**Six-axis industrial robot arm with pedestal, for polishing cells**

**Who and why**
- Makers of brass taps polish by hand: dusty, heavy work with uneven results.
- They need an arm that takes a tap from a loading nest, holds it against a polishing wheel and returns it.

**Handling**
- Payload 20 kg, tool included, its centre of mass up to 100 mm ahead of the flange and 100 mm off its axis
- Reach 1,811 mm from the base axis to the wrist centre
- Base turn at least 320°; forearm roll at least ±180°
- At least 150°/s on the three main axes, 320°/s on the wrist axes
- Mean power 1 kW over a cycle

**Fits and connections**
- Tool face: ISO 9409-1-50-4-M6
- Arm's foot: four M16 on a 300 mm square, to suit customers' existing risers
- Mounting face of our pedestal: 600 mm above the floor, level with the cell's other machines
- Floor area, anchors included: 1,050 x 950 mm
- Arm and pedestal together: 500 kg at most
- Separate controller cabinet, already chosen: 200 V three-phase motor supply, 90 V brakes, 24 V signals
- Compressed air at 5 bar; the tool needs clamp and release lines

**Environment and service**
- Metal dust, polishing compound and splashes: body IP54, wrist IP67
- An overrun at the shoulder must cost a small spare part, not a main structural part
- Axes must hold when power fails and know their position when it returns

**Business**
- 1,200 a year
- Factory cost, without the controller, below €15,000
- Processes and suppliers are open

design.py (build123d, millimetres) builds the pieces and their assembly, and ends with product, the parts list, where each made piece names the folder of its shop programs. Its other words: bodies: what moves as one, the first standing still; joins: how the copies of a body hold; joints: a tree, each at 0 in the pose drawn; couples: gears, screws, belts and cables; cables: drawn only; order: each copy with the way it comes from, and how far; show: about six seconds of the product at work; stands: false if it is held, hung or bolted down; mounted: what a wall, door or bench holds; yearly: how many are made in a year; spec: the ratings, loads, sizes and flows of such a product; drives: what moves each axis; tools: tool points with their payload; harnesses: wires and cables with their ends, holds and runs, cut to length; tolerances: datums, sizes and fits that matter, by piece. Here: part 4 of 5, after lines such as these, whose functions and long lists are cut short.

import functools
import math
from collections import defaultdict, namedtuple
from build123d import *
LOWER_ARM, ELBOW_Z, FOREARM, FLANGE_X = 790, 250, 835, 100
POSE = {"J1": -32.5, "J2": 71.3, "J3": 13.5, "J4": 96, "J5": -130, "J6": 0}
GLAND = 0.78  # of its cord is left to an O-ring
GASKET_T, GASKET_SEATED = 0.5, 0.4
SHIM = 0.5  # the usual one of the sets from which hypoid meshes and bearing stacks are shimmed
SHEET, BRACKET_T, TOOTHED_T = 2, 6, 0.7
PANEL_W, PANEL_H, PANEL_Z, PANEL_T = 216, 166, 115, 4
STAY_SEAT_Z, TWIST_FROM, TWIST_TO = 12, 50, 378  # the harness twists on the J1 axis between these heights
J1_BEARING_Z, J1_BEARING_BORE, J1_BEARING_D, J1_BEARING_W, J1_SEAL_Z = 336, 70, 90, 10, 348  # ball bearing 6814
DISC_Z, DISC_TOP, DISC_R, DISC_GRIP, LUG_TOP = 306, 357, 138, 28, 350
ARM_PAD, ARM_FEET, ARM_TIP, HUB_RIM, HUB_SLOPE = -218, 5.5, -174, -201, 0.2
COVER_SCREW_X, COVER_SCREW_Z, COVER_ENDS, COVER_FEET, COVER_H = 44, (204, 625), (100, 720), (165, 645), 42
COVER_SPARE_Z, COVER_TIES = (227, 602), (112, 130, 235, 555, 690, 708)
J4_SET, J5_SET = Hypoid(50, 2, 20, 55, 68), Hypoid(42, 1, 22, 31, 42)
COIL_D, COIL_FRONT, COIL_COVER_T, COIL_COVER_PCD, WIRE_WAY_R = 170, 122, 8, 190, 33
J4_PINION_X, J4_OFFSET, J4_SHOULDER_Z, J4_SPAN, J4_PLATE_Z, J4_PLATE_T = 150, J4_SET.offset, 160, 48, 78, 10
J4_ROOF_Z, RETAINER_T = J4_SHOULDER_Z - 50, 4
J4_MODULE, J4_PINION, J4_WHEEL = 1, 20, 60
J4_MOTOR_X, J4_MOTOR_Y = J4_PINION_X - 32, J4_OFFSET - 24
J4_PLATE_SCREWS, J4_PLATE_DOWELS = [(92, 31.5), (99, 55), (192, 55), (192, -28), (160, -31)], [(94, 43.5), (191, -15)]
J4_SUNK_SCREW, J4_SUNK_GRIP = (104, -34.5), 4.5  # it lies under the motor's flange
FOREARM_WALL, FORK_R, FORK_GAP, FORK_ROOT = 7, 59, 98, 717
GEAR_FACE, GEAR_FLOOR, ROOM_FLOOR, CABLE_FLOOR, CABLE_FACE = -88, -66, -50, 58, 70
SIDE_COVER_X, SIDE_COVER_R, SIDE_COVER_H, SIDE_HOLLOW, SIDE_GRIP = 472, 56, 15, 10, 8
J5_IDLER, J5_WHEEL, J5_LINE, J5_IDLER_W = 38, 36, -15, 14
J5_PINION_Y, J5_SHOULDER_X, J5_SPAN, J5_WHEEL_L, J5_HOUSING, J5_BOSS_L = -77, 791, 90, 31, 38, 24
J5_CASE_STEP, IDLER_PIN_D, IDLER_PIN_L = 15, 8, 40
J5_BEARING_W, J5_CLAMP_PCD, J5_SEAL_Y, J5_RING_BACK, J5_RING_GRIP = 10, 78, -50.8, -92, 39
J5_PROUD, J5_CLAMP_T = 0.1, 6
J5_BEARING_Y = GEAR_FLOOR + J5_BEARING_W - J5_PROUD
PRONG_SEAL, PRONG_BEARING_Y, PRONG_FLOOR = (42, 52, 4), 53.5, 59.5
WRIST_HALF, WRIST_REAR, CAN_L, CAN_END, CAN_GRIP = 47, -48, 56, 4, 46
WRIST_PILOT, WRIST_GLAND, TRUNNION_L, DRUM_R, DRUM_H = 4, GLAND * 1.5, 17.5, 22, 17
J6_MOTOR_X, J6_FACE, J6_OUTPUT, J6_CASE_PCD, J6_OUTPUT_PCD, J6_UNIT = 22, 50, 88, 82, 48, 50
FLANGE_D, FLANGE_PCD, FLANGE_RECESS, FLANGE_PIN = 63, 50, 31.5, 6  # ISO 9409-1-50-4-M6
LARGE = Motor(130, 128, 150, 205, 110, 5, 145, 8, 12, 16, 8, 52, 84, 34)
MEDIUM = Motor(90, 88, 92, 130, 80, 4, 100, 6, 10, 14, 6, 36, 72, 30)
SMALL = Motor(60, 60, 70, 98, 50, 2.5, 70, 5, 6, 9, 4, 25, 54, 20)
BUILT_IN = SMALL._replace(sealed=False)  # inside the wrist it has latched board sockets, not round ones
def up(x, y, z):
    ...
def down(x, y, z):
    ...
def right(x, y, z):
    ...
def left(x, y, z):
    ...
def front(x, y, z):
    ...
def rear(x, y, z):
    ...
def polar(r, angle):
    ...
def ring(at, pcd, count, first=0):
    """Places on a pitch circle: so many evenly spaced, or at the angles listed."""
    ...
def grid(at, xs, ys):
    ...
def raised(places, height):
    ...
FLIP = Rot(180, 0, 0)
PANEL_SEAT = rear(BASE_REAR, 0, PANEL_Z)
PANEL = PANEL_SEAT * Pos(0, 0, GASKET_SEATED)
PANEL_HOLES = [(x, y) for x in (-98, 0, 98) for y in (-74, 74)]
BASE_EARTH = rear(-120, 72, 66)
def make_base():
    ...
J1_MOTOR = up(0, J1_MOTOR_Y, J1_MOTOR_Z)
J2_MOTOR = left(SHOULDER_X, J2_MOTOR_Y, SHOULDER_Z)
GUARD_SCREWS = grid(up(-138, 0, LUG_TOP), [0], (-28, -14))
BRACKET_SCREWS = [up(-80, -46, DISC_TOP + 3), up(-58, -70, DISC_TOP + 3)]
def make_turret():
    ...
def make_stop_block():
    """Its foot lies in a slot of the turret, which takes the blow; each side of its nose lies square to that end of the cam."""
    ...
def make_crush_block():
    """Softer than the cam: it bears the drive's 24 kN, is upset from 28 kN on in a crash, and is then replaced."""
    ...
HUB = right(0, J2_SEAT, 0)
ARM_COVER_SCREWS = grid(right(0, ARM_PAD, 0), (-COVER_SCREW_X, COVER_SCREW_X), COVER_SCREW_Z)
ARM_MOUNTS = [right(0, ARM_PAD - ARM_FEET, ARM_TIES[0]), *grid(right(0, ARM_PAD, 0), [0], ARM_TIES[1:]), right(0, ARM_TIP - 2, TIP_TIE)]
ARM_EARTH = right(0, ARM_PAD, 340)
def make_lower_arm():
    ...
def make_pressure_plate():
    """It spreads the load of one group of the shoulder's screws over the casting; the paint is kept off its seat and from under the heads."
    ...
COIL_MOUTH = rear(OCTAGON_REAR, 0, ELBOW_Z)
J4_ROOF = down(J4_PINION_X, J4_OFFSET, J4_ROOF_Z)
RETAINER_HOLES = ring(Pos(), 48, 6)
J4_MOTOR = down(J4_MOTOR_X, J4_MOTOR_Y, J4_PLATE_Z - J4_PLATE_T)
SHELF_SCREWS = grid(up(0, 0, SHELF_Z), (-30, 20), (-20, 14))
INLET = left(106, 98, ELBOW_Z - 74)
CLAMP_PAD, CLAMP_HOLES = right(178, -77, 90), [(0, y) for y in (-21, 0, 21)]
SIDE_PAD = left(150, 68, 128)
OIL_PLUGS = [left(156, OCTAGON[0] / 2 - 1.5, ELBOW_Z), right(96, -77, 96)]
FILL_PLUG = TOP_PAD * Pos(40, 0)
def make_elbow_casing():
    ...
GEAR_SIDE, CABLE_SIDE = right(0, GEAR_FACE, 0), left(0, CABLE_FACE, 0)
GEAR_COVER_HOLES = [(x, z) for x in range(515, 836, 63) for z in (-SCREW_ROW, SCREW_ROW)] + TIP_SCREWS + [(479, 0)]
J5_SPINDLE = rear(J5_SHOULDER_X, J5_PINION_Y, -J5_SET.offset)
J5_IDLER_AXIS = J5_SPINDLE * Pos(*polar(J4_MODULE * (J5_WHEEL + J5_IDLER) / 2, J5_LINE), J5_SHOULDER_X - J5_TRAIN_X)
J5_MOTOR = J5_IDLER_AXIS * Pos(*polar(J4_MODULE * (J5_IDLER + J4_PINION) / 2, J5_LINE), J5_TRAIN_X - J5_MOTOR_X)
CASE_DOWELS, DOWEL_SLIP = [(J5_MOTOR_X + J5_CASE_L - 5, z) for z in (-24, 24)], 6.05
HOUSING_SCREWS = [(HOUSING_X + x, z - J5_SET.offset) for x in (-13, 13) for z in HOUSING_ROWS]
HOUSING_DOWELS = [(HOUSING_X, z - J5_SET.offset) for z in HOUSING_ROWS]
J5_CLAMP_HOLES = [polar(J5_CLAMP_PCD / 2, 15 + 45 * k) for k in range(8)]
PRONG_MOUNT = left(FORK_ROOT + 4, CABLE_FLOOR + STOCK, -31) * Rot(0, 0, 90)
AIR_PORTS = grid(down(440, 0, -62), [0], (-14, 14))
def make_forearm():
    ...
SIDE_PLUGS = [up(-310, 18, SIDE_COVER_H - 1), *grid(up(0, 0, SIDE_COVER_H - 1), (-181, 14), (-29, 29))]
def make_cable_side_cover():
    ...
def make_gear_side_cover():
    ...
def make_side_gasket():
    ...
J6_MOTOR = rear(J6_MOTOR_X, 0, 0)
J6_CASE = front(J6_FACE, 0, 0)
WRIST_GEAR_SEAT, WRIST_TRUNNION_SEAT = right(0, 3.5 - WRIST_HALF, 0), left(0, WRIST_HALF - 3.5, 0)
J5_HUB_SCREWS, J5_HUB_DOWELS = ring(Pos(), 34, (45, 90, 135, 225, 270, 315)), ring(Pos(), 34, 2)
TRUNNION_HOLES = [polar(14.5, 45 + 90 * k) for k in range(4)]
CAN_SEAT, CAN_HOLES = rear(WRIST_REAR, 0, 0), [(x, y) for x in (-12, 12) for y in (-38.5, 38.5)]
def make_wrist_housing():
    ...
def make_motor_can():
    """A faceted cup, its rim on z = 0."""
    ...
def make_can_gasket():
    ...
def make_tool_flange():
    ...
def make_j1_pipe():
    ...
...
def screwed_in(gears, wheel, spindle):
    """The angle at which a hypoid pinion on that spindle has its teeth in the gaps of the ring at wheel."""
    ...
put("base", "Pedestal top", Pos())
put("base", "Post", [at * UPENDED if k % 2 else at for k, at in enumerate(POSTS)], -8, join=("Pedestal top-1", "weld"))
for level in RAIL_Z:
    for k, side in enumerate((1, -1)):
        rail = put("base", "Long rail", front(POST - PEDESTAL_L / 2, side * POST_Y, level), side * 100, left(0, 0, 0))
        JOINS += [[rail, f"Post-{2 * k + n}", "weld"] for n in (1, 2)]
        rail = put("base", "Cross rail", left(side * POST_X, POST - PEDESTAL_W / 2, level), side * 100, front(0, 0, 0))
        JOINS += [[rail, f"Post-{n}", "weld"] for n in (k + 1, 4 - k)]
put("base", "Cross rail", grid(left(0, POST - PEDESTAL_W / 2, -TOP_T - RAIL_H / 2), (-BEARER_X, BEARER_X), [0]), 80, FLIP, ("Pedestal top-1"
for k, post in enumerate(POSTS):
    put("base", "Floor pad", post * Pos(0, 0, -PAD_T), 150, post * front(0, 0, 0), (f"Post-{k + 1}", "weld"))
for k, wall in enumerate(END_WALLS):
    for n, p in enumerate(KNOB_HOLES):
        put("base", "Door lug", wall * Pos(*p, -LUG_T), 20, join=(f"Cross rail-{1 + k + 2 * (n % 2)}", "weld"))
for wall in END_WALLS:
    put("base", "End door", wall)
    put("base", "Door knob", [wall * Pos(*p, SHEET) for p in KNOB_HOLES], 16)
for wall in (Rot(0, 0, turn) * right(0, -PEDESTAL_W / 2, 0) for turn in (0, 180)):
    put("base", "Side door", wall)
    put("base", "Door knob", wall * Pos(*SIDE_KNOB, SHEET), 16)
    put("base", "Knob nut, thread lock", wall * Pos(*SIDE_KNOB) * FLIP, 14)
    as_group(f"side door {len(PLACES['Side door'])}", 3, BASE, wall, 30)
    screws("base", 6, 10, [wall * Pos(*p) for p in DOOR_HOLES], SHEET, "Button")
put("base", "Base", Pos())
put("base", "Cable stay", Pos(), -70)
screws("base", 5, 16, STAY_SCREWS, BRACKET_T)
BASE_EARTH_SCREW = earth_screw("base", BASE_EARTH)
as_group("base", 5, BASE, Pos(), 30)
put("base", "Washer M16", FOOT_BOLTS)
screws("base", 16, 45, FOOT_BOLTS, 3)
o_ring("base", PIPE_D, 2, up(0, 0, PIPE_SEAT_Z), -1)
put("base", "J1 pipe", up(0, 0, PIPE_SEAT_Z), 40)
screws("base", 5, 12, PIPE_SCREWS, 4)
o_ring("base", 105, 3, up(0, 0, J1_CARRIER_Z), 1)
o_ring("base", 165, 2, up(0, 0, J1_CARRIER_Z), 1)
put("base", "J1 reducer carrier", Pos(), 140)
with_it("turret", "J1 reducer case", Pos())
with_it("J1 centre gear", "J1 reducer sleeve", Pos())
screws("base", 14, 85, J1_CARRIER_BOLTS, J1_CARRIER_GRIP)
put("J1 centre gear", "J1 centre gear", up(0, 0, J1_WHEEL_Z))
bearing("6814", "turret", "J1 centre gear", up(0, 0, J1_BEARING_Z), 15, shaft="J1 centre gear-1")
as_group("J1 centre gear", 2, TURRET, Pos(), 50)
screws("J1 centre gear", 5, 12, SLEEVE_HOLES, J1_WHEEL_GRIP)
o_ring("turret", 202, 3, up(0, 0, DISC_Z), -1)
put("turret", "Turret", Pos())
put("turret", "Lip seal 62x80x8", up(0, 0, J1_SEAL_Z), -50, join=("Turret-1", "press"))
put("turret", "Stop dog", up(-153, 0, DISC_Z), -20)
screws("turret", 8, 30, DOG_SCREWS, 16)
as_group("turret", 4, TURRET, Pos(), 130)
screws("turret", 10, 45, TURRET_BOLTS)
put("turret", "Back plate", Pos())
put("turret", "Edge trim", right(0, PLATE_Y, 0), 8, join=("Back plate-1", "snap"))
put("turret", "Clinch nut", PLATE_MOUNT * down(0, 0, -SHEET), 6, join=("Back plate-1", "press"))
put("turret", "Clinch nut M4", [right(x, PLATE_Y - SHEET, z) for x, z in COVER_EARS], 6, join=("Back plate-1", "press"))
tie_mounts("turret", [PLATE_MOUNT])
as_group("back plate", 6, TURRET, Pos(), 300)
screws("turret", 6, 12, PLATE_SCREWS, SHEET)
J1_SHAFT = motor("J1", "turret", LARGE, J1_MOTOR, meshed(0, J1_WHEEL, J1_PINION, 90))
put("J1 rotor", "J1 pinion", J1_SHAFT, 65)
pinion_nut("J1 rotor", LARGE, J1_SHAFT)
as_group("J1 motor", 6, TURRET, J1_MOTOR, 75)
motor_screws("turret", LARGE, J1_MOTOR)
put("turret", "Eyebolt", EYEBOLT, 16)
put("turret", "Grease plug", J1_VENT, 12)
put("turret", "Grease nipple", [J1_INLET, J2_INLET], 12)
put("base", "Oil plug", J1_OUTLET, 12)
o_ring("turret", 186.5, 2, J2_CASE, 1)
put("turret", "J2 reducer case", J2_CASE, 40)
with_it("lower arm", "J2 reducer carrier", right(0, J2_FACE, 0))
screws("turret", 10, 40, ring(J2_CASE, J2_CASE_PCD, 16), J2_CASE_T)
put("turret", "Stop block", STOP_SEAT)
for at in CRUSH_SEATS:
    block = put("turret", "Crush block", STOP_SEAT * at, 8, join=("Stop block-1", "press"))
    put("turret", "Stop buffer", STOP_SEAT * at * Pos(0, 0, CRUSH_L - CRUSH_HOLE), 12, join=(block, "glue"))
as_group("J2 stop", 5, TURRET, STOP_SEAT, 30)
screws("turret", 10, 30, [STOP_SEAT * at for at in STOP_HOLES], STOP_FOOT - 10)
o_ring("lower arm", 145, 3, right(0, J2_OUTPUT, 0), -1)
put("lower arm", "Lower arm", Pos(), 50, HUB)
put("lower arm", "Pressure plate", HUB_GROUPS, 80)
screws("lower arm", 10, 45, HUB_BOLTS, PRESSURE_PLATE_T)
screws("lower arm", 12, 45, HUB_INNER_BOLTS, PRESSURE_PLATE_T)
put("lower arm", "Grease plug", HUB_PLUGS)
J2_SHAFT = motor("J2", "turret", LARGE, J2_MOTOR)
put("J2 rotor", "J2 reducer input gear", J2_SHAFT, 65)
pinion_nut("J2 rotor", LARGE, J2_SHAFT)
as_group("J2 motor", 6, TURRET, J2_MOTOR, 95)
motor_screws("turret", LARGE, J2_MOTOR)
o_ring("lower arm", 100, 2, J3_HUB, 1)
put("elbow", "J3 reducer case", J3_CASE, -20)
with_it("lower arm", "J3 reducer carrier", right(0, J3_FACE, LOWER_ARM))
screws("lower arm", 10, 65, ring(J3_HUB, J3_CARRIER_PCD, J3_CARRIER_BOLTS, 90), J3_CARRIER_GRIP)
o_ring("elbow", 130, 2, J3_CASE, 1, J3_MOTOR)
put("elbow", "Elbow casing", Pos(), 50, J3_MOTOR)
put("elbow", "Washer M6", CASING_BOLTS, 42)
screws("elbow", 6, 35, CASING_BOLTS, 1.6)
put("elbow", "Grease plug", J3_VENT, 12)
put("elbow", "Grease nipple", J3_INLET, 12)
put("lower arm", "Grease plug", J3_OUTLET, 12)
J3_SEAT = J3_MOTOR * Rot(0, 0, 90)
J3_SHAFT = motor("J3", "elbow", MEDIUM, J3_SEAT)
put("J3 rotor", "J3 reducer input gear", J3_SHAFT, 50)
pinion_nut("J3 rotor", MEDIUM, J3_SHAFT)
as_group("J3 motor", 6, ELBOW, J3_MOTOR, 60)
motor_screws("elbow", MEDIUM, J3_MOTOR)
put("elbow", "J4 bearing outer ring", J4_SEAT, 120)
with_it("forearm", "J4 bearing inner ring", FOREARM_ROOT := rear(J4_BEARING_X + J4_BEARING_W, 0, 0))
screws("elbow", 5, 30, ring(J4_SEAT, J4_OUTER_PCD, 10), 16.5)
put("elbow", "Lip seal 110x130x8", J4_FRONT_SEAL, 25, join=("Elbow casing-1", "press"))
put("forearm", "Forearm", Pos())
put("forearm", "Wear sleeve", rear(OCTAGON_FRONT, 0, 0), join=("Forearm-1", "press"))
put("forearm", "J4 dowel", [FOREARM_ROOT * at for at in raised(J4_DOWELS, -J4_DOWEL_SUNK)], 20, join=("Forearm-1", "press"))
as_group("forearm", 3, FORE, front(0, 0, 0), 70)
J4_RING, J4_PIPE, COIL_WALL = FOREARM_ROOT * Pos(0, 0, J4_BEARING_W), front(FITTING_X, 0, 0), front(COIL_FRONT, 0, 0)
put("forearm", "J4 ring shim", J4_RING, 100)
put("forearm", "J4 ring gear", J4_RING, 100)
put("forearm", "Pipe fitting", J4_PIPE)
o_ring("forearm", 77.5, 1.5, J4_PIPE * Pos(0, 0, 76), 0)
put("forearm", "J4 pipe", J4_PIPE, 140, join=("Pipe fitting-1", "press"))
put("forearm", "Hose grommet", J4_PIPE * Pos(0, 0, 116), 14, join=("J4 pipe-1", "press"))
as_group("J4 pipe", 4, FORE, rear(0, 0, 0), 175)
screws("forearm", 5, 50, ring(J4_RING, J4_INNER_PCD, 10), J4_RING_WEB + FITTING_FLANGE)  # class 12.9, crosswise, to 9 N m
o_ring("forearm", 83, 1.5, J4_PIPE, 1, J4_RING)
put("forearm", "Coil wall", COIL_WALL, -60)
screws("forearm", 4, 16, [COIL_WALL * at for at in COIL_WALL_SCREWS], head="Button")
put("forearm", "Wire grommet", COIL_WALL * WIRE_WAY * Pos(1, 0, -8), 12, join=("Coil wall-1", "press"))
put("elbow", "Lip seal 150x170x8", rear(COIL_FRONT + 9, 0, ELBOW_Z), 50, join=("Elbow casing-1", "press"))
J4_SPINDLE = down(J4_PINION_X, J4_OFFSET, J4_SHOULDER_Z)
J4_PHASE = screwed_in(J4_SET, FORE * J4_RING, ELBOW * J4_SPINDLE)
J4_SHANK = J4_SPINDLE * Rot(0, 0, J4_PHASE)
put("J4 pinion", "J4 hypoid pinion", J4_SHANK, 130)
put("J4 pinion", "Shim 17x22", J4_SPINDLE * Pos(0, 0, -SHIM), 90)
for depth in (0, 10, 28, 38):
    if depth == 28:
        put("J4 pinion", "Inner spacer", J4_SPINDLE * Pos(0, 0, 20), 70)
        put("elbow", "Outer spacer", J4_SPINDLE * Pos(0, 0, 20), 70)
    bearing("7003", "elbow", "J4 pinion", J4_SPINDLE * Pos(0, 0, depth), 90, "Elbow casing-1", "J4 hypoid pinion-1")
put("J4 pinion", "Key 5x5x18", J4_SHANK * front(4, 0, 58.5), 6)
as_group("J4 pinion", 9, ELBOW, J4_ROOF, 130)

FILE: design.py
ORDER[-1] = {"put": ["@J4 pinion"], "path": [way(ELBOW * J4_ROOF, s) for s in (24, 106)], "lead": -hypoid_lead(J4_SET), "at": point(ELBOW * J4_ROOF)}
put("elbow", "Shim 30x35", J4_SPINDLE * Pos(0, 0, J4_SPAN), 40)
put("elbow", "Bearing retainer", J4_ROOF, 40)
screws("elbow", 4, 12, [J4_ROOF * at for at in RETAINER_HOLES], RETAINER_T, depth=40)
put("J4 pinion", "J4 spur wheel", J4_SHANK * Pos(0, 0, J4_SPAN), 40)
put("J4 pinion", "Lock nut, thread lock", J4_SHANK * Pos(0, 0, J4_SPAN + 22), 20)
put("elbow", "Dowel", [down(x, y, J4_PLATE_Z + 8) for x, y in J4_PLATE_DOWELS], 20, join=("Elbow casing-1", "press"))
put("elbow", "J4 motor plate", Pos())
put("elbow", "O-ring 82x2", up(0, 0, J4_PLATE_Z - GLAND), 12)
as_group("J4 plate", 2, ELBOW, J4_MOTOR, 20)
screws("elbow", 5, 14, [down(*J4_SUNK_SCREW, J4_PLATE_Z)], J4_SUNK_GRIP)
screws("elbow", 5, 20, [down(x, y, J4_PLATE_Z) for x, y in J4_PLATE_SCREWS], J4_PLATE_T)
J4_LINE = math.degrees(math.atan2(J4_OFFSET - J4_MOTOR_Y, J4_MOTOR_X - J4_PINION_X))
J4_MOTOR_SEAT = J4_MOTOR * Rot(0, 0, 180)
motor_pinion("J4", motor("J4", "elbow", SMALL, J4_MOTOR_SEAT, meshed(J4_PHASE, J4_WHEEL, J4_PINION, J4_LINE) - 180))
as_group("J4 motor", 6, ELBOW, J4_MOTOR, 45)
motor_screws("elbow", SMALL, J4_MOTOR, 60)

# Wrist and J6, then J5
J6_SEAT = J6_MOTOR * Rot(0, 0, -90)
put("wrist", "Wrist housing", Pos())
J6_SHAFT = motor("J6", "wrist", BUILT_IN, J6_SEAT)
put("J6 rotor", "J6 wave generator", J6_SHAFT)
screws("J6 rotor", 3, 16, [J6_SHAFT], 34)
as_group("J6 motor", 5, WRIST, J6_MOTOR, 115)
motor_screws("wrist", BUILT_IN, J6_MOTOR)
o_ring("wrist", 72.5, 1, J6_CASE, 1)
put("wrist", "J6 reducer case", J6_CASE)
with_it("flange", "J6 flexspline", J6_CASE)
screws("wrist", 5, 30, ring(J6_CASE, J6_CASE_PCD, 8, 22.5), 20)
put("flange", "Tool flange", front(J6_OUTPUT, 0, 0))
put("flange", "Flange pin", front(FLANGE_X - 8, 0, FLANGE_PCD / 2), 12, join=("Tool flange-1", "press"))
as_group("flange", 2, HAND, front(0, 0, 0), 30)
screws("flange", 4, 16, ring(front(FLANGE_X, 0, 0), J6_OUTPUT_PCD, 8, 22.5), -4.5)
as_group("wrist", 10, FORE, front(0, 0, 0), 170)
put("forearm", "Air union", AIR_PORTS)  # on thread sealant
DRUM = WRIST_TRUNNION_SEAT * Pos(0, 0, TRUNNION_L) * Rot(0, 0, 180)
put("forearm", "Lip seal 42x52x4", left(FOREARM, FORK_GAP / 2, 0), 30, join=("Forearm-1", "press"))
put("wrist", "Trunnion", WRIST_TRUNNION_SEAT)
put("forearm", "Bearing 6808 outer ring", left(FOREARM, PRONG_BEARING_Y, 0), 20, join=("Forearm-1", "press"))
with_it("wrist", "Bearing 6808 inner ring", left(0, PRONG_BEARING_Y, 0), ("Trunnion-1", "press"))
o_ring("wrist", 37, 1.5, WRIST_TRUNNION_SEAT, 1, WRIST_GEAR_SEAT)
as_group("trunnion", 3, WRIST, WRIST_TRUNNION_SEAT, 30)
put("wrist", "Cable drum", DRUM, 15)
screws("wrist", 4, 30, [DRUM * Pos(*p) for p in TRUNNION_HOLES], SHEET, "Button")
put("forearm", "Lip seal 50x62x5", left(FOREARM, J5_SEAL_Y - 5, 0), -40, join=("Forearm-1", "press"))
put("wrist", "Hub dowel", [WRIST_GEAR_SEAT * at for at in raised(J5_HUB_DOWELS, -7)], 60, join=("Wrist housing-1", "press"))
put("wrist", "J5 hub", WRIST_GEAR_SEAT)
o_ring("wrist", 47, 1.5, WRIST_GEAR_SEAT, 1, WRIST_TRUNNION_SEAT)
put("forearm", "J5 bearing outer ring", right(FOREARM, J5_BEARING_Y, 0), 15)
with_it("wrist", "J5 bearing inner ring", right(0, J5_BEARING_Y, 0))
as_group("J5 hub", 3, WRIST, WRIST_GEAR_SEAT, 50)
put("forearm", "J5 clamp ring", J5_CLAMP := right(FOREARM, GEAR_FLOOR - J5_PROUD, 0))
screws("forearm", 3, 16, [J5_CLAMP * Pos(*p) for p in J5_CLAMP_HOLES], J5_CLAMP_T)  # crosswise, to 1.2 N m
put("forearm", "Dowel", [right(x, GEAR_FLOOR + 8, z) for x, z in HOUSING_DOWELS], 35, join=("Forearm-1", "press"))
J5_RING = left(0, J5_RING_BACK, 0)
J5_PHASE = screwed_in(J5_SET, WRIST * J5_RING, FORE * J5_SPINDLE)
J5_TURNED = J5_SPINDLE * Rot(0, 0, J5_PHASE)
put("forearm", "J5 pinion housing", Pos())
for depth, travel in ((10, -25), (0, -25), (J5_SPAN - 20, 25), (J5_SPAN - 10, 25)):
    if depth == J5_SPAN - 20:
        put("J5 pinion", "Shaft spacer", J5_SPINDLE * Pos(0, 0, 20), 75)  # picked by length, to give the bearings their preload
    bearing("7201", "forearm", "J5 pinion", J5_SPINDLE * Pos(0, 0, depth), travel, "J5 pinion housing-1", "J5 hypoid pinion-1")
put("J5 pinion", "Shim 12x18", J5_SPINDLE * Pos(0, 0, -SHIM), -10)
put("J5 pinion", "J5 hypoid pinion", J5_TURNED, -135)
put("J5 pinion", "Key 3x3x16", J5_TURNED * J5_WHEEL_KEY, 6)
put("J5 pinion", "J5 spur wheel", J5_TURNED * Pos(0, 0, J5_SPAN), 45)
put("J5 pinion", "Wheel nut, thread lock", J5_TURNED * Pos(0, 0, J5_SPAN + J5_WHEEL_L), 12)
as_group("J5 pinion", 11, FORE, GEAR_SIDE, 40)
screws("forearm", 5, 35, [right(x, GEAR_FLOOR, z) for x, z in HOUSING_SCREWS], 25)
put("wrist", "J5 ring shim", WRIST_GEAR_SEAT * Pos(0, 0, J5_HUB_L))
put("wrist", "J5 ring gear", J5_RING, -35)
screws("wrist", 6, 50, [WRIST_GEAR_SEAT * at for at in J5_HUB_SCREWS], J5_RING_GRIP)
put("forearm", "Dowel", [left(x, ROOM_FLOOR - 8, z) for x, z in CASE_DOWELS], 130, join=("Forearm-1", "press"))
J5_SEAT, J5_IDLER_PHASE = J5_MOTOR * Rot(0, 0, -90), meshed(J5_PHASE, J5_WHEEL, J5_IDLER, J5_LINE)
put("forearm", "J5 gear case", Pos())
put("J5 idler", "J5 idler", J5_IDLER_AXIS * Pos(0, 0, -J5_IDLER_W / 2) * Rot(0, 0, J5_IDLER_PHASE))
for side in (J5_IDLER_AXIS, J5_IDLER_AXIS * FLIP):
    bearing("698", "J5 idler", "forearm", side * Pos(0, 0, J5_IDLER_W / 2 - 6), 10, "J5 idler-1")
    put("forearm", "Idler washer", side * Pos(0, 0, J5_IDLER_W / 2), 5)
as_group("J5 idler", 5, FORE, GEAR_SIDE, 35)
put("forearm", "Idler pin", IDLER_PIN * Pos(0, 0, -IDLER_PIN_L), 45, join=("J5 gear case-1", "press"))
motor_pinion("J5", motor("J5", "forearm", BUILT_IN, J5_SEAT, meshed(J5_IDLER_PHASE, J5_IDLER, J4_PINION, J5_LINE) + 90))
as_group("J5 motor", 6, FORE, J5_MOTOR, 50)
motor_screws("forearm", BUILT_IN, J5_MOTOR)
put("forearm", "O-ring 40x2", CASE_MOUTH * Pos(0, 0, -GLAND), 20)
as_group("J5 drive", 8, FORE, CABLE_SIDE, 140)
screws("forearm", 5, 80, CASE_HEADS[:2])
screws("forearm", 5, 65, CASE_HEADS[2:])

# Brackets, sockets and valves; then the harnesses go in, and the covers close over them
put("turret", "Loop bracket", Pos())
screws("turret", 6, 16, BRACKET_SCREWS, BRACKET_T)
put("turret", "Pipe grommet", up(0, 0, DISC_TOP + 3), 20, join=("Loop bracket-1", "snap"))
tie_mounts("lower arm", ARM_MOUNTS)
ARM_EARTH_SCREW = earth_screw("lower arm", ARM_EARTH)
tie_mounts("forearm", [PRONG_MOUNT])
put("elbow", "Elbow clamp", CLAMP_PAD)
screws("elbow", 6, 16, [CLAMP_PAD * Pos(*p) for p in CLAMP_HOLES], BRACKET_T)
put("elbow", "J4 motor cover", Pos(), 110, SIDE_PAD)
screws("elbow", 5, 10, J4_COVER_SCREWS, SHEET)
put("elbow", "Wrist socket", INLET)
screws("elbow", 5, 12, grid(INLET, [0], (-18, 18)), 4)
TOOL_SOCKET = left(148, 126, 104)
put("elbow", "Outlet cover", Pos())
put("elbow", "Clinch nut", OUTLET_MOUNT * down(0, 0, -SHEET), 6, join=("Outlet cover-1", "press"))
tie_mounts("elbow", [OUTLET_MOUNT], 70)
put("elbow", "Tool socket", TOOL_SOCKET)
put("elbow", "Socket nut", TOOL_SOCKET * Pos(0, 0, -SHEET) * FLIP, 14)
put("elbow", "Socket back shell", BACK_SHELL := TOOL_SOCKET * Pos(0, 0, -SHEET - 3) * FLIP, 10)
as_group("outlet", 7, ELBOW, SIDE_PAD, 60)
screws("elbow", 6, 12, grid(SIDE_PAD, (-20, 20), [0]), SHEET)
COIL_COVER = COIL_MOUTH * Pos(0, 0, GASKET_SEATED)
put("elbow", "Coil gasket", COIL_MOUTH, 12)
put("elbow", "Coil cover", COIL_COVER, 12)
put("elbow", "Lip seal 55x72x6", COIL_COVER * Pos(0, 0, COIL_COVER_T - 6), 12, join=("Coil cover-1", "press"))
screws("elbow", 5, 20, ring(COIL_COVER, COIL_COVER_PCD, 8, 22.5), COIL_COVER_T)
put("elbow", "Valve bracket", Pos())
screws("elbow", 6, 16, SHELF_SCREWS, BRACKET_T)
for name, points, length, grip in [("Air manifold", MANIFOLD_HOLES, 30, 24), ("Valve block", VALVE_HOLES, 12, 6)]:
    put("elbow", name, Pos(), 20, VALVE_WALL)
    screws("elbow", 4, length, [VALVE_WALL * Pos(*p) for p in points], grip, lock=PATCH)
put("elbow", "Terminal box", Pos())
for m, at in GLAND_SEATS.items():
    put("elbow", f"Cable gland M{m}", at, 12)
as_group("terminal box", 3, ELBOW, VALVE_WALL, 35)
screws("elbow", 4, 12, [VALVE_WALL * Pos(*p) for p in BOX_HOLES], 6, lock=PATCH)
tie_mounts("elbow", [BRACKET_MOUNT])
for ports in ([SUPPLY_PORT], MANIFOLD_PORTS + VALVE_INLETS, VALVE_OUTLETS):
    put("elbow", "Air fitting", ports, 8)
PANEL_FACE = PANEL * Pos(0, 0, PANEL_T)
BATTERY, BOARD = PANEL_FACE * Pos(*BATTERY_PLACE), PANEL * Pos(*BOARD_PLACE, PANEL_T - 10) * FLIP
put("base", "Panel gasket", PANEL_SEAT)
first = len(ORDER)
put("base", "Connector panel", PANEL)
put("base", "Standoff", [BOARD * Pos(*p, -10) for p in BOARD_HOLES], -14, join=("Connector panel-1", "press"))
put("base", "Backup board", BOARD)
screws("base", 3, 10, [BOARD * Pos(*p) for p in BOARD_HOLES], 1.6)
put("base", "Battery box", BATTERY, 50)
screws("base", 4, 8, [BATTERY * Pos(*p) for p in BATTERY_SCREWS], 4, lock=PATCH)
for name, at in zip(("Panel socket", "Signal socket"), SOCKET_PLACES):
    put("base", name, PANEL_FACE * Pos(*at))
screws("base", 4, 8, [PANEL_FACE * Pos(*p) for p in SOCKET_SCREWS], 4.5)
put("base", "Air union", PANEL_FACE * Pos(*AIR_INLET))
put("base", "Union nut", PANEL * Pos(*AIR_INLET) * FLIP, 14)
PANEL_EARTH = PANEL * Pos(*EARTH_STUD) * FLIP
PANEL_EARTH_SCREW = earth_screw("base", PANEL_EARTH)
as_group("panel", len(ORDER) - first, BASE, PANEL, 60)
screws("base", 6, 12, [PANEL_FACE * Pos(*p) for p in PANEL_HOLES])
put("base", "Cell", [BATTERY * at for at in CELLS], 60)
put("base", "Battery cap", BATTERY * Pos(0, 0, 12))
screws("base", 4, 12, [BATTERY], 16, lock=PATCH)
put("turret", "Cable guard", Pos())
put("turret", "Clinch nut", right(GUARD_TAB[0], PLATE_Y - 2 * SHEET, GUARD_TAB[1]), 6, join=("Cable guard-1", "press"))
for blanks in (GUARD_BLANKS[:2], GUARD_BLANKS[2:]):
    put("turret", "Clinch nut M4", [at * down(0, 0, -SHEET) for at in blanks], 6, join=("Cable guard-1", "press"))
    screws("turret", 4, 6, blanks, head="Button")
as_group("guard", 6, TURRET, Pos(), 200)
bonding_screws("turret", GUARD_SCREWS)
screws("turret", 5, 8, [left(GUARD_TAB[0], PLATE_Y, GUARD_TAB[1])], head="Button")
put("turret", "Motor cover", right(0, PLATE_Y, 0), -240)
screws("turret", 4, 8, [left(x, PLATE_Y, z) for x, z in COVER_EARS], MOULD_WALL, "Button", lock=PATCH)
put("lower arm", "Arm cable cover", Pos(), 50, HUB)
put("lower arm", "Cable tie", [down(0, ARM_PAD - COVER_H, z) for z in COVER_TIES], join=("Arm cable cover-1", "tie"))

ORDER[-1] = {"put": ORDER[-1]["put"], "in_place": "tied"}
bonding_screws("lower arm", ARM_COVER_SCREWS)
put("wrist", "Can gasket", CAN_SEAT, 60)
put("wrist", "Motor can", CAN_SEAT * Pos(0, 0, GASKET_SEATED), 60)
screws("wrist", 4, 55, [CAN_SEAT * Pos(*p) for p in CAN_HOLES], GASKET_SEATED + CAN_GRIP)
for name, side in (("Gear side cover", GEAR_SIDE), ("Cable side cover", CABLE_SIDE)):
    put("forearm", "Side gasket", side * Pos(FOREARM, 0))
    put("forearm", name, side * Pos(FOREARM, 0, GASKET_SEATED))
    screws("forearm", 4, 16, [side * Pos(*p) for p in GEAR_COVER_HOLES], GASKET_SEATED + SIDE_GRIP)
put("forearm", "Level plug", [GEAR_SIDE * Pos(FOREARM, 0, GASKET_SEATED) * at for at in SIDE_PLUGS])
for at in (*OIL_PLUGS, FILL_PLUG):
    put("elbow", "Oil plug", at, 12)
put("base", "Hood", Pos())
put("base", "Hood left side", Pos(), 20, left(0, 0, 0), ("Hood-1", "weld"))
put("base", "Hood right side", Pos(), 20, right(0, 0, 0), ("Hood-1", "weld"))
as_group("hood", 3, BASE, PANEL, 60)
bonding_screws("base", HOOD_FEET, "Button")

# Tool
TOOL = front(FLANGE_X, 0, 0) * Rot(0, 0, 90)
TOOL_HEAD = TOOL * right(0, 0, 0)
put("flange", "Tool post", TOOL, 12)
screws("flange", 6, 20, ring(TOOL, FLANGE_PCD, 4, 45), 10)
put("flange", "Tool head", TOOL_HEAD, 25)
screws("flange", 8, 30, [TOOL_HEAD * Pos(*p) for p in TOOL_HEAD_SCREWS], TOOL_HEAD_T)
put("flange", "Mandrel", TOOL_HEAD * MANDREL, -20)
screws("flange", 8, 25, [TOOL_HEAD * at for at in MANDREL_SCREWS], TOOL_HEAD_T)
put("flange", "Air fitting", [TOOL_HEAD * MANDREL * at for at in MANDREL_PORTS], 8)
put("flange", "Tap body", TOOL_HEAD * MANDREL * left(0, 112, -13), 60, join=("Mandrel-1", "clamp"))


# ---------------------------------------------------------------- Wiring


def via(frame, *points):
    return [point(frame * Pos(*p)) for p in points]


def end(on, by, at, **more):
    return {"on": on, "by": by, "at": point(at), "out": way(at), "row": way(at * front(0, 0, 0)), **more}


def tie(on, at):
    return {"tie": on, "at": point(at), "along": way(at)}


def breakout(at):
    return {"at": point(at), "along": way(at)}


def potted(on, at):
    """Silicone seals the bundle into a wall's port."""
    return breakout(at) | {"by": "glue", "on": on}


def gripped(by, at):
    return breakout(at) | {"by": by}


def lug(screw, at, angle):
    """A ring terminal under an earth screw; its wire leaves at that angle."""
    return end(screw, "ring M5", at * Rot(0, 0, angle) * front(0, 0, TOOTHED_T), row=way(at))


def contacts(on, at, columns, rows, pitch, by="solder"):
    """The back of a socket's insert."""
    places = [at * Pos(pitch * (k % columns - (columns - 1) / 2), pitch * (k // columns - (rows - 1) / 2)) for k in range(columns * rows)]
    return end(on, by, at, fitted_in_place=True, pins={str(k): point(p) for k, p in enumerate(places, 1)})


def modules(on, at, layouts):
    """The back of a modular insert; each module has its contacts in (columns, rows)."""
    places = []
    for k, (columns, rows) in enumerate(layouts):
        middle = at * Pos(0, MODULE_PITCH * (k - (len(layouts) - 1) / 2))
        places += [middle * Pos(28 * ((c + 0.5) / columns - 0.5), 6 * (r - (rows - 1) / 2)) for r in range(rows) for c in range(columns)]
    return end(on, "solder", at, fitted_in_place=True, pins={str(k): point(p) for k, p in enumerate(places, 1)})


def motor_cores(axis, a, brake, b):
    """Three phases and earth from pin a onward, and the brake's pair from its own pins, to the six pins b."""
    amps, pins = MOTOR_AMPS[axis], [*range(a, a + 4), brake, brake + 1]
    cores = [("U", "red", amps), ("V", "white", amps), ("W", "black", amps), ("PE", "green-yellow", 0), ("BK+", "yellow", 0.3), ("BK-", "blue", 0.3)]
    return [[net if net == "PE" else f"J{axis} {net}", str(pins[k]), str(b[k]), colour, load] for k, (net, colour, load) in enumerate(cores)]


def single(cores, a, b, size):
    """Those cores as loose wires from end a to end b."""
    return [[net, f"{a}.{pin_a}", f"{b}.{pin_b}", f"{size} {colour}", amps] for net, pin_a, pin_b, colour, amps in cores]


def encoder_cores(axis, a, b):
    cores = [("SD+", "green", 0.02), ("SD-", "yellow", 0.02), ("+5V", "brown", 0.1), ("0V", "white", 0.1), ("SCREEN", "screen", 0)]
    return [[f"J{axis} {net}", str(a + k), str(b + k), colour, amps] for k, (net, colour, amps) in enumerate(cores)]


def battery_cores(axis, a, b):
    return [[f"BAT{axis}", str(a), str(b), "orange", 0.001], ["GND", str(a + 1), str(b + 1), "grey", 0.001]]


def tool_cores(nets, a, b):
    colours = "white brown green yellow grey pink blue red black violet grey-pink red-blue".split()
    colours += "white-green brown-green white-yellow yellow-brown white-grey grey-brown".split()
    return [[net, str(a[k]), str(b[k]), colours[k], 0.5 if "V" in net else 0.05] for k, net in enumerate(nets)]


def cable(kind, d, a, b, cores):
    return {"kind": kind, "d": d, "from": a, "to": b, "cores": cores}


def hose(name, after, a, b, *run, **holds):
    ends = {"in": end(a[0], "fitting", a[1], after="Air fitting-7"), "out": end(b[0], "fitting", b[1])}
    tube = {"kind": "black PU hose", "d": 6, "from": "in", "to": "out"}
    return {"name": name, "after": after, "ends": ends, "holds": holds, "runs": [["in", *run, "out"]], "cables": [tube]}


HOSE_MOUTH, UNION_BACK, INSERT_BACK = up(0, 0, 17), down(0, 0, -12), down(0, 0, -16)
SHOULDER_LOOP = [(-75, -175, 325), (-15, -210, 275), (70, -228, 280), (130, -243, 350), (160, -252, 450)]
ELBOW_LOOP = [(-24, -190, 130), (-8, -170, 230), (47, -150, 285), (137, -135, 300), (212, -118, 280), (248, -82, 212)]
LOOP_R, TOOL_CABLE_D, VALVE_CABLE_D = 17, 7.1, 4.2
LOOP_COVER = f"grey sleeve {2 * LOOP_R}"
MOTOR_AMPS = {1: 10, 2: 10, 3: 5, 4: 2.5, 5: 2.5, 6: 2.5}
MOTOR_WIRE = {10: "AWG14 PTFE flex 600 V", 5: "AWG18 PTFE flex 600 V", 2.5: "AWG20 PTFE flex 600 V"}
# U, V, W, earth and the brake's pair in plugs of 5 + PE: the leading earth contact has place 3 in an M23, and 6 in an M17
M23_POWER, M17_POWER = (1, 2, 6, 3, 4, 5), (1, 2, 3, 6, 4, 5)
MOTOR_ENDS = {k: (f"J{k} power", M23_POWER if k < 3 else M17_POWER) for k in range(1, 5)} | {5: ("wrist", range(1, 7)), 6: ("wrist", range(14, 20))}
ENCODER_ENDS = {k: (f"J{k} encoder", 1) for k in range(1, 5)} | {5: ("wrist", 7), 6: ("wrist", 20)}
TOOL_NETS = [*(f"{kind}{k}" for kind in ("RI", "RO") for k in range(1, 9)), "0V", "+24V"]
TOOL_PINS = [*range(1, 6), *range(7, 12), *range(13, 19), 6, 19]  # M23 of 19: 6 and 19 are its supply contacts, and 12 its earth
# The power socket's contacts: 1 to 3 earths, 4 to 11 J1 and J2 (40 A, for peaks of 27 A), 12 to 27 J3 to J6 (16 A, for 12.4 A), 28 to 39 brakes (10 A).
POWER_MODULES, MODULE_PITCH = [(3, 1), (4, 1), (4, 1), (4, 2), (4, 2), (6, 2)], 14.7
MAIN_HARNESS = {
    "name": "Main",
    "after": "Panel gasket-1",
    "ends": {
        "power": modules("Panel socket-1", BASE * PANEL_FACE * Pos(*SOCKET_PLACES[0]) * INSERT_BACK, POWER_MODULES),
        "signal": contacts("Signal socket-1", BASE * PANEL_FACE * Pos(*SOCKET_PLACES[1]) * INSERT_BACK, 7, 7, 3.6),
        "earth": lug(BASE_EARTH_SCREW, BASE * BASE_EARTH, 180),
        "arm earth": lug(ARM_EARTH_SCREW, ARM * ARM_EARTH, -90),
        "panel earth": lug(PANEL_EARTH_SCREW, BASE * PANEL_EARTH, 60),
        "backup": {"board": "Backup board-1", "ref": "J2"},
        "air in": end("Air union-3", "fitting", BASE * PANEL_FACE * Pos(*AIR_INLET) * UNION_BACK),
        "J1 power": end("Large motor brake-1", "M23 6", TURRET * J1_MOTOR * POWER_SOCKET[LARGE], keyed="by reach and label"),
        "J1 encoder": end("Large motor brake-1", "M12 8", TURRET * J1_MOTOR * ENCODER_SOCKET[LARGE], keyed="by reach and label"),
        "J2 power": end("Large motor brake-2", "M23 6", TURRET * J2_MOTOR * POWER_SOCKET[LARGE], keyed="by reach and label"),
        "J2 encoder": end("Large motor brake-2", "M12 8", TURRET * J2_MOTOR * ENCODER_SOCKET[LARGE], keyed="by reach and label"),
        "J3 power": end("Medium motor brake-1", "M17 6", ELBOW * J3_SEAT * POWER_SOCKET[MEDIUM]),
        "J3 encoder": end("Medium motor encoder-1", "M12 8", ELBOW * J3_SEAT * ENCODER_SOCKET[MEDIUM]),
        "J4 power": end("Small motor stator-1", "M17 6", ELBOW * J4_MOTOR_SEAT * POWER_SOCKET[SMALL], keyed="by reach and label"),
        "J4 encoder": end("Small motor brake-1", "M12 8", ELBOW * J4_MOTOR_SEAT * ENCODER_SOCKET[SMALL], keyed="by reach and label"),
        "wrist": end("Wrist socket-1", "M23 26", ELBOW * INLET * front(24, 0, 20)),  # a round plug of shell size 16
        "tool": end("Tool socket-1", "M23 19", ELBOW * BACK_SHELL * SHELL_SPOUT, drawn="Socket back shell-1", fitted_in_place=True),
        "air out": end("Air fitting-1", "fitting", ELBOW * SUPPLY_PORT * HOSE_MOUTH),
    },
    "holds": {
        "stay": tie("Cable stay-1", BASE * up(0, 0, TWIST_FROM)),
        "mouth": gripped("Pipe grommet-1", TURRET * up(0, 0, TWIST_TO)),
        "plate": tie("Tie mount-1", TURRET * PLATE_MOUNT * right(0, 0, 15.5)),
        "window": breakout(TURRET * left(116, 70, 414)),
        "turret": tie("Loop bracket-1", TURRET * LOOP_TONGUE * Rot(TONGUE_DROP, 0, 0) * right(0, -17, 10.5 + LOOP_R)),
        "arm 1": tie("Tie mount-2", ARM * ARM_MOUNTS[0] * left(0, 0, 9 + LOOP_R)),
        **{f"arm {k}": tie(f"Tie mount-{k + 1}", ARM * at * left(0, 0, 16.5)) for k, at in enumerate(ARM_MOUNTS[1:4], 2)},
        "tip": tie("Tie mount-6", ARM * ARM_MOUNTS[4] * left(0, 0, 9 + LOOP_R)),
        "elbow": tie("Elbow clamp-1", ELBOW * down(224, CLAMP_PAD.position.Y + LOOP_R + 0.5, 140) * Rot(0, -20, 0)),
        "fork": breakout(ELBOW * left(226, 22, 92)),
        "outlet": tie("Tie mount-8", ELBOW * OUTLET_MOUNT * right(0, 0, 16)),
    },
    "runs": [
        ["earth", 200, "power"],
        ["panel earth", 130, *via(BASE, (-122, 25, 92), (-105, 50, 112)), "power"],
        {"via": ["power", 300, *via(BASE, (-60, 70, 120), (-30, 85, 70), (-25, 35, 20)), "stay"], "cover": "ties"},  # the slack lets the panel come off
        {"via": ["signal", 290, *via(BASE, (-70, 10, 150), (-35, -30, 120), (-50, -25, 45), (-25, -12, 22)), "stay"], "cover": "ties"},
        {"via": ["backup", 260, *via(BASE, (-70, -80, 70), (-15, -85, 45), (-5, -35, 18)), "stay"], "cover": "ties"},
        ["air in", 600, *via(BASE, (-60, 45, 50), (30, 70, 35), (90, 20, 45), (60, -5, 110), (16, 0, 180), (16, 0, 320)), "mouth"],  # untied, to twist over all its length
        {"via": ["stay", 334, "mouth"], "cover": "sleeve"},
        ["mouth", 100, *via(TURRET, (22, 16, 412)), "plate", 72, "window"],
        {"via": ["window", 295, *via(TURRET, (98, 170, 395), (40, 215, 405)), "J1 power"], "cover": "sleeve"},
        ["window", 250, *via(TURRET, (95, 160, 410), (50, 200, 440)), "J1 encoder"],
        ["window", 60, "J2 power"],
        ["window", 95, "J2 encoder"],
        {"via": ["mouth", 235, *via(TURRET, (-36, -20, 424), (-102, -66, 410)), "turret"], "cover": "grey sleeve"},
        {"via": ["turret", 620, *via(TURRET, *SHOULDER_LOOP), "arm 1"], "cover": LOOP_COVER},
        {"via": ["arm 1", 168, "arm 2", 212, "arm 3", 208, "arm 4"], "cover": "ties"},
        ["arm 2", 75, "arm earth"],
        {"via": ["arm 4", 148, "tip"], "cover": "grey sleeve"},
        {"via": ["tip", 660, *via(ELBOW, *ELBOW_LOOP), "elbow"], "cover": LOOP_COVER},
        {"via": ["elbow", 125, *via(ELBOW, (217, -35, 92)), "fork"], "cover": "sleeve"},
        {"via": ["fork", 145, *via(ELBOW, (205, 85, 125)), "outlet"], "cover": "sleeve"},
        ["fork", 115, *via(ELBOW, (215, 85, 100)), "tool"],
        {"via": ["fork", 175, *via(ELBOW, (245, 100, 135)), "wrist"], "cover": "sleeve"},
        {"via": ["fork", 215, *via(ELBOW, (215, 85, 62), (160, 122, 50)), "J4 power"], "cover": "sleeve"},
        ["fork", 230, *via(ELBOW, (215, 80, 45), (160, 105, -5)), "J4 encoder"],
        {"via": ["outlet", 255, *via(ELBOW, (0, 92, 135)), "J3 power"], "cover": "sleeve"},
        ["outlet", 255, *via(ELBOW, (0, 112, 125)), "J3 encoder"],
        ["outlet", 385, *via(ELBOW, (-30, 90, 150), (-100, 110, 80)), "air out"],
    ],
    "wires": [
        ["PE", "power.1", "earth.1", "2.5 mm2 green-yellow"],
        ["PE", "power.2", "panel earth.1", "2.5 mm2 green-yellow"],
        ["PE", "power.3", "arm earth.1", "AWG14 PTFE flex green-yellow"],
        *[wire for k, (to, pins) in MOTOR_ENDS.items() for wire in single(motor_cores(k, 4 * k, 26 + 2 * k, pins), "power", to, MOTOR_WIRE[MOTOR_AMPS[k]])],
        *[wire for k, (to, pin) in ENCODER_ENDS.items() for wire in single(battery_cores(k, 2 * k - 1, pin + 5), "backup", to, "AWG28 PTFE flex")],
    ],
    "cables": [
        *[cable("2x2x0.14 screened PTFE robot cable", 3, "signal", to, encoder_cores(k, 5 * k - 4, pin)) for k, (to, pin) in ENCODER_ENDS.items()],
        *[cable("6x0.14 PTFE robot cable", 3, "signal", "tool", tool_cores(TOOL_NETS, range(31, 49), TOOL_PINS)[k : k + 6]) for k in (0, 6, 12)],
        {"kind": "black PU hose", "d": 6, "from": "air in", "to": "air out"},
    ],
}
BATTERY_LEAD = {
    "name": "Battery",
    "after": "Battery box-1",
    "ends": {"box": end("Battery box-1", "lead", BASE * BATTERY * down(0, 0, -42)), "board": {"board": "Backup board-1", "ref": "J1"}},
    "runs": [["box", 85, "board"]],
    "wires": [["CELLS", "box.1", "board.1", "AWG22 red", 0.01], ["GND", "box.2", "board.2", "AWG22 black", 0.01]],
}
# The wrist's wires lie in a loose coil round the J4 pipe, one and three quarter turns at mid-travel.
COIL_SWEEP = 630 - POSE["J4"]
COIL = [(98 + 10 * k / 17, *polar(72 - 34 * k / 17, -90 - COIL_SWEEP * k / 18)) for k in range(1, 18)]
# Those of J6 lie in a second coil round the J5 axis, of as many turns.
J5_SWEEP = 630 + POSE["J5"]
J5_COIL = [(*polar(39 - 12 * (k / 20) ** 4, 90 - J5_SWEEP * k / 20), 76 - 9 * k / 20) for k in range(20)]

WRIST_HARNESS = {
    "name": "Wrist",
    "after": "Wrist socket-1",
    "ends": {
        "socket": contacts("Wrist socket-1", ELBOW * INLET * down(0, 0, -4), 7, 4, 2.5),
        "J5 power": end("Wrist motor encoder-2", "Micro-Fit 2x3", FORE * J5_SEAT * POWER_SOCKET[BUILT_IN], fitted_in_place=True),
        "J5 encoder": end("Wrist motor encoder-2", "DF11 8", FORE * J5_SEAT * ENCODER_SOCKET[BUILT_IN], fitted_in_place=True),
        "J6 power": end("Wrist motor encoder-1", "Micro-Fit 2x3", WRIST * J6_SEAT * POWER_SOCKET[BUILT_IN], fitted_in_place=True),
        "J6 encoder": end("Wrist motor encoder-1", "DF11 8", WRIST * J6_SEAT * ENCODER_SOCKET[BUILT_IN], fitted_in_place=True),
    },
    "holds": {
        "inlet": potted("Elbow casing-1", ELBOW * INLET * down(0, 5, -40)),
        "pipe": gripped("Wire grommet-1", FORE * front(COIL_FRONT + 3, WIRE_WAY_R + 1, 0)),
        "fork": breakout(FORE * front(520, 46, 0)),
        "prong": tie("Tie mount-7", FORE * PRONG_MOUNT * right(0, 0, 12.2)),
        "drum": tie("Cable drum-1", WRIST * DRUM * right(DRUM_R + 2.9, 0, 8)),
        "can": breakout(WRIST * rear(-30, 35, 0)),
    },
    "runs": [
        ["socket", 35, "inlet", 670, *via(ELBOW * Pos(0, 0, ELBOW_Z), *COIL), "pipe"],
        {"via": ["pipe", 405, *via(FORE, (470, 36, 0)), "fork"], "cover": "ties"},
        ["fork", 120, *via(FORE, (575, 46, -8), (590, 33, -11)), "J5 power"],
        ["fork", 140, *via(FORE, (575, 54, 12), (595, 38, 8)), "J5 encoder"],
        {"via": ["fork", 212, "prong", 495, *via(FORE * left(FOREARM, 0, 0), *J5_COIL), "drum"], "cover": "sleeve"},
        ["drum", 106, *via(WRIST * DRUM, (17, -15, 9), (2, -11, 7), (-2, 1, -10)), "can"],
        ["can", 40, "J6 power"],
        ["can", 44, "J6 encoder"],
    ],
    "wires": [
        *[wire for k in (5, 6) for wire in single(motor_cores(k, MOTOR_ENDS[k][1][0], MOTOR_ENDS[k][1][4], range(1, 7)), "socket", f"J{k} power", "AWG22 PTFE flex 600 V")],
        *[wire for k in (5, 6) for wire in single(battery_cores(k, ENCODER_ENDS[k][1] + 5, 6), "socket", f"J{k} encoder", "AWG28 PTFE flex")],
    ],
    "cables": [cable("2x2x0.08 screened PTFE robot cable", 2.6, "socket", f"J{k} encoder", encoder_cores(k, ENCODER_ENDS[k][1], 1)) for k in (5, 6)],
}
TOOL_LEAD = {
    "name": "Tool",
    "after": "Air fitting-7",
    "ends": {
        "plug": end("Tool socket-1", "M23 19", ELBOW * TOOL_SOCKET * up(0, 0, 16) * Rot(0, 0, 90), exit=way(ELBOW * COIL_MOUTH)),
        "box": contacts("Terminal box-1", ELBOW * GLAND_SEATS[16] * Pos(0, 0, -TERMINALS_DEEP), 5, 4, 2.5, "spring"),
    },
    "holds": {
        "bracket": tie("Tie mount-9", ELBOW * BRACKET_MOUNT * right(0, 0, 13)),
        "gland": gripped("Cable gland M16-1", ELBOW * GLAND_SEATS[16] * down(0, 0, 16)),
    },
    "runs": [["plug", 260, "bracket", 190, *via(ELBOW, (-75, 85, 275), (-115, 100, 298)), "gland", 63, "box"]],
    "cables": [cable("18x0.14 cable", TOOL_CABLE_D, "plug", "box", tool_cores(TOOL_NETS, TOOL_PINS, range(1, 19)))],
}
# The valve comes with its lead moulded in; the lead takes the second clamp of three of the box's terminals.
SOLENOID_LEAD = {
    "name": "Valve",
    "after": "Air fitting-7",
    "ends": {
        "box": contacts("Terminal box-1", ELBOW * GLAND_SEATS[12] * Pos(0, 0, -TERMINALS_DEEP), 3, 1, 2.5, "spring"),
        "valves": end("Valve block-1", "lead", ELBOW * VALVE_WALL * down(*VALVE_LEAD, 0)),
    },
    "holds": {"gland": gripped("Cable gland M12-1", ELBOW * GLAND_SEATS[12] * up(0, 0, 14))},
    "runs": [["box", 62, "gland", 110, "valves"]],
    "cables": [cable("3x0.25 cable", VALVE_CABLE_D, "box", "valves", tool_cores(TOOL_NETS[14:17], range(1, 4), range(1, 4)))],
}
HARNESSES = [MAIN_HARNESS, BATTERY_LEAD, WRIST_HARNESS, TOOL_LEAD, SOLENOID_LEAD]
for k, (port, inlet, outlet, union) in enumerate(zip(MANIFOLD_PORTS, VALVE_INLETS[::-1], VALVE_OUTLETS, AIR_PORTS)):
    ends = (f"Air fitting-{2 + k}", ELBOW * port * HOSE_MOUTH), (f"Air fitting-{5 - k}", ELBOW * inlet * HOSE_MOUTH)
    HARNESSES.append(hose(("Valve supply", "Valve exhaust")[k], "Air fitting-7", *ends, 250 - 40 * k, *via(ELBOW, (-215 + 14 * k, 23, 128))))
    ends = (f"Air fitting-{6 + k}", ELBOW * outlet * HOSE_MOUTH), (f"Air union-{1 + k}", FORE * union * UNION_BACK)
    run = [352 - 6 * k, *via(ELBOW, (80, 8 - 16 * k, ELBOW_Z)), "grommet", 222, *via(FORE, (380, 10 - 20 * k, 5))]
    grommet = breakout(FORE * J4_PIPE * HOSE_HOLES[k] * Pos(0, 0, 122)) | {"by": "Hose grommet-1"}
    HARNESSES.append(hose(("Clamp line", "Release line")[k], "Air union-2", *ends, *run, grommet=grommet))


def spiral_hose(union, port, before, coil, after):
    """A coiled air line from a union under the forearm to the mandrel, which stretches as the wrist turns."""
    turns = [coil * Pos(*polar(SPIRAL_D / 2, 90 * k), SPIRAL_PITCH * k / 4) for k in range(4 * SPIRAL_TURNS + 1)]
    places = [("forearm", at) for at in (union * HOSE_MOUTH, union * Pos(0, 0, 32), *(Pos(*p) for p in before), *turns, *(Pos(*p) for p in after))]
    places += [("flange", TOOL_HEAD * at) for at in (Pos(2 * port.position.X - 34, 95, -26), MANDREL * port * Pos(0, 0, 50), MANDREL * port * HOSE_MOUTH)]
    spots = [(FRAME[body] * at).position for body, at in places]
    ways = [(b - a).normalized() for a, b in zip([spots[0], *spots], [*spots[1:], spots[-1]])]
    return {"d": 6, "finish": "black rubber", "through": [[body, list(p), list(d)] for (body, _), p, d in zip(places, spots, ways)]}


SPIRAL_D, SPIRAL_PITCH, SPIRAL_TURNS = 52, 24, 4
HOSES = [
    spiral_hose(AIR_PORTS[1], MANDREL_PORTS[1], [(480, -25, -120), (600, -45, -150)], front(665, -76, -135), [(745, -40, -150)]),
    spiral_hose(AIR_PORTS[0], MANDREL_PORTS[0], [(500, 50, -105), (630, 112, -45)], front(655, 122, 72), [(765, 135, -40), (730, 55, -110)]),
]

if __name__ == "__main__":
    assembly = Compound(children=[
        PLACES["Pedestal top"][0] * make_pedestal_top(),  # Pedestal top-1
        *[at * make_post() for at in PLACES["Post"]],  # Post
        *[at * make_long_rail() for at in PLACES["Long rail"]],  # Long rail
        *[at * make_cross_rail() for at in PLACES["Cross rail"]],  # Cross rail
        *[at * make_floor_pad() for at in PLACES["Floor pad"]],  # Floor pad
        *[at * make_door_lug() for at in PLACES["Door lug"]],  # Door lug
        *[at * make_side_door() for at in PLACES["Side door"]],  # Side door
        *[at * make_end_door() for at in PLACES["End door"]],  # End door
        PLACES["Base"][0] * make_base(),  # Base-1
        PLACES["J1 pipe"][0] * make_j1_pipe(),  # J1 pipe-1
        PLACES["J1 centre gear"][0] * make_j1_centre_gear(),  # J1 centre gear-1
        PLACES["Turret"][0] * make_turret(),  # Turret-1
        PLACES["Stop dog"][0] * make_stop_dog(),  # Stop dog-1
        PLACES["Stop block"][0] * make_stop_block(),  # Stop block-1
        *[at * make_crush_block() for at in PLACES["Crush block"]],  # Crush block
        PLACES["Back plate"][0] * make_back_plate(),  # Back plate-1
        PLACES["J1 pinion"][0] * make_j1_pinion(),  # J1 pinion-1
        PLACES["Lower arm"][0] * make_lower_arm(),  # Lower arm-1
        *[at * make_pressure_plate() for at in PLACES["Pressure plate"]],  # Pressure plate
        PLACES["Elbow casing"][0] * make_elbow_casing(),  # Elbow casing-1
        PLACES["Forearm"][0] * make_forearm(),  # Forearm-1
        PLACES["J4 ring shim"][0] * make_j4_ring_shim(),  # J4 ring shim-1
        PLACES["Pipe fitting"][0] * make_pipe_fitting(),  # Pipe fitting-1
        PLACES["Coil wall"][0] * make_coil_wall(),  # Coil wall-1
        PLACES["J4 pipe"][0] * make_j4_pipe(),  # J4 pipe-1
        PLACES["Inner spacer"][0] * make_inner_spacer(),  # Inner spacer-1
        PLACES["Outer spacer"][0] * make_outer_spacer(),  # Outer spacer-1
        PLACES["Bearing retainer"][0] * make_bearing_retainer(),  # Bearing retainer-1
        PLACES["J4 spur wheel"][0] * make_j4_spur_wheel(),  # J4 spur wheel-1
        PLACES["J4 motor plate"][0] * make_j4_motor_plate(),  # J4 motor plate-1
        *[at * make_j4_pinion() for at in PLACES["J4 pinion"]],  # J4 pinion
        PLACES["Wrist housing"][0] * make_wrist_housing(),  # Wrist housing-1
        PLACES["Tool flange"][0] * make_tool_flange(),  # Tool flange-1
        PLACES["Motor can"][0] * make_motor_can(),  # Motor can-1
        PLACES["Can gasket"][0] * make_can_gasket(),  # Can gasket-1
        PLACES["Trunnion"][0] * make_trunnion(),  # Trunnion-1
        PLACES["Cable drum"][0] * make_cable_drum(),  # Cable drum-1
        PLACES["J5 hub"][0] * make_j5_hub(),  # J5 hub-1
        PLACES["J5 clamp ring"][0] * make_j5_clamp_ring(),  # J5 clamp ring-1
        PLACES["J5 ring shim"][0] * make_j5_ring_shim(),  # J5 ring shim-1
        PLACES["J5 pinion housing"][0] * make_j5_pinion_housing(),  # J5 pinion housing-1
        PLACES["J5 spur wheel"][0] * make_j5_spur_wheel(),  # J5 spur wheel-1
        PLACES["J5 idler"][0] * make_j5_idler(),  # J5 idler-1
        PLACES["Idler pin"][0] * make_idler_pin(),  # Idler pin-1
        PLACES["Shaft spacer"][0] * make_shaft_spacer(),  # Shaft spacer-1
        PLACES["J5 gear case"][0] * make_j5_gear_case(),  # J5 gear case-1
        PLACES["Loop bracket"][0] * make_loop_bracket(),  # Loop bracket-1
        PLACES["Elbow clamp"][0] * make_elbow_clamp(),  # Elbow clamp-1
        PLACES["J4 motor cover"][0] * make_j4_motor_cover(),  # J4 motor cover-1
        PLACES["Outlet cover"][0] * make_outlet_cover(),  # Outlet cover-1
        PLACES["Coil gasket"][0] * make_coil_gasket(),  # Coil gasket-1
        PLACES["Coil cover"][0] * make_coil_cover(),  # Coil cover-1
        PLACES["Valve bracket"][0] * make_valve_bracket(),  # Valve bracket-1
        PLACES["Air manifold"][0] * make_air_manifold(),  # Air manifold-1
        PLACES["Connector panel"][0] * make_connector_panel(),  # Connector panel-1
        PLACES["Panel gasket"][0] * make_panel_gasket(),  # Panel gasket-1
        PLACES["Backup board"][0] * make_backup_board(),  # Backup board-1
        PLACES["Cable stay"][0] * make_cable_stay(),  # Cable stay-1
        PLACES["Cable guard"][0] * make_cable_guard(),  # Cable guard-1
        PLACES["Motor cover"][0] * make_motor_cover(),  # Motor cover-1
        PLACES["Arm cable cover"][0] * make_arm_cable_cover(),  # Arm cable cover-1

        *[at * make_side_gasket() for at in PLACES["Side gasket"]],  # Side gasket
        PLACES["Gear side cover"][0] * make_gear_side_cover(),  # Gear side cover-1
        PLACES["Cable side cover"][0] * make_cable_side_cover(),  # Cable side cover-1
        PLACES["Hood"][0] * make_hood(),  # Hood-1
        PLACES["Hood left side"][0] * make_hood_left_side(),  # Hood left side-1
        PLACES["Hood right side"][0] * make_hood_right_side(),  # Hood right side-1
        PLACES["Tool post"][0] * make_tool_post(),  # Tool post-1
        PLACES["Tool head"][0] * make_tool_head(),  # Tool head-1
        *[at * make_washer(17, 30, 3) for at in PLACES["Washer M16"]],  # Washer M16
        PLACES["J1 reducer carrier"][0] * make_j1_carrier(),  # J1 reducer carrier-1
        PLACES["J1 reducer case"][0] * make_j1_case(),  # J1 reducer case-1
        PLACES["J1 reducer sleeve"][0] * make_j1_sleeve(),  # J1 reducer sleeve-1
        PLACES["Bearing 6814 outer ring"][0] * make_outer_ring(J1_BEARING_BORE, J1_BEARING_D, J1_BEARING_W),  # Bearing 6814 outer ring-1
        PLACES["Bearing 6814 inner ring"][0] * make_inner_ring(J1_BEARING_BORE, J1_BEARING_D, J1_BEARING_W),  # Bearing 6814 inner ring-1
        PLACES["Lip seal 62x80x8"][0] * make_lip_seal(62, 80, 8),  # Lip seal 62x80x8-1
        PLACES["Edge trim"][0] * make_edge_trim(),  # Edge trim-1
        *[at * make_clinch_nut(5, 8.7) for at in PLACES["Clinch nut"]],  # Clinch nut
        *[at * make_clinch_nut(4, 7.9) for at in PLACES["Clinch nut M4"]],  # Clinch nut M4
        *[at * make_tie_mount() for at in PLACES["Tie mount"]],  # Tie mount
        *[at * make_stator(LARGE) for at in PLACES["Large motor stator"]],  # Large motor stator
        *[at * make_rotor(LARGE) for at in PLACES["Large motor rotor"]],  # Large motor rotor
        *[at * make_brake(LARGE) for at in PLACES["Large motor brake"]],  # Large motor brake
        *[at * make_encoder(LARGE) for at in PLACES["Large motor encoder"]],  # Large motor encoder
        *[at * make_key(5, 18) for at in PLACES["Key 5x5x18"]],  # Key 5x5x18
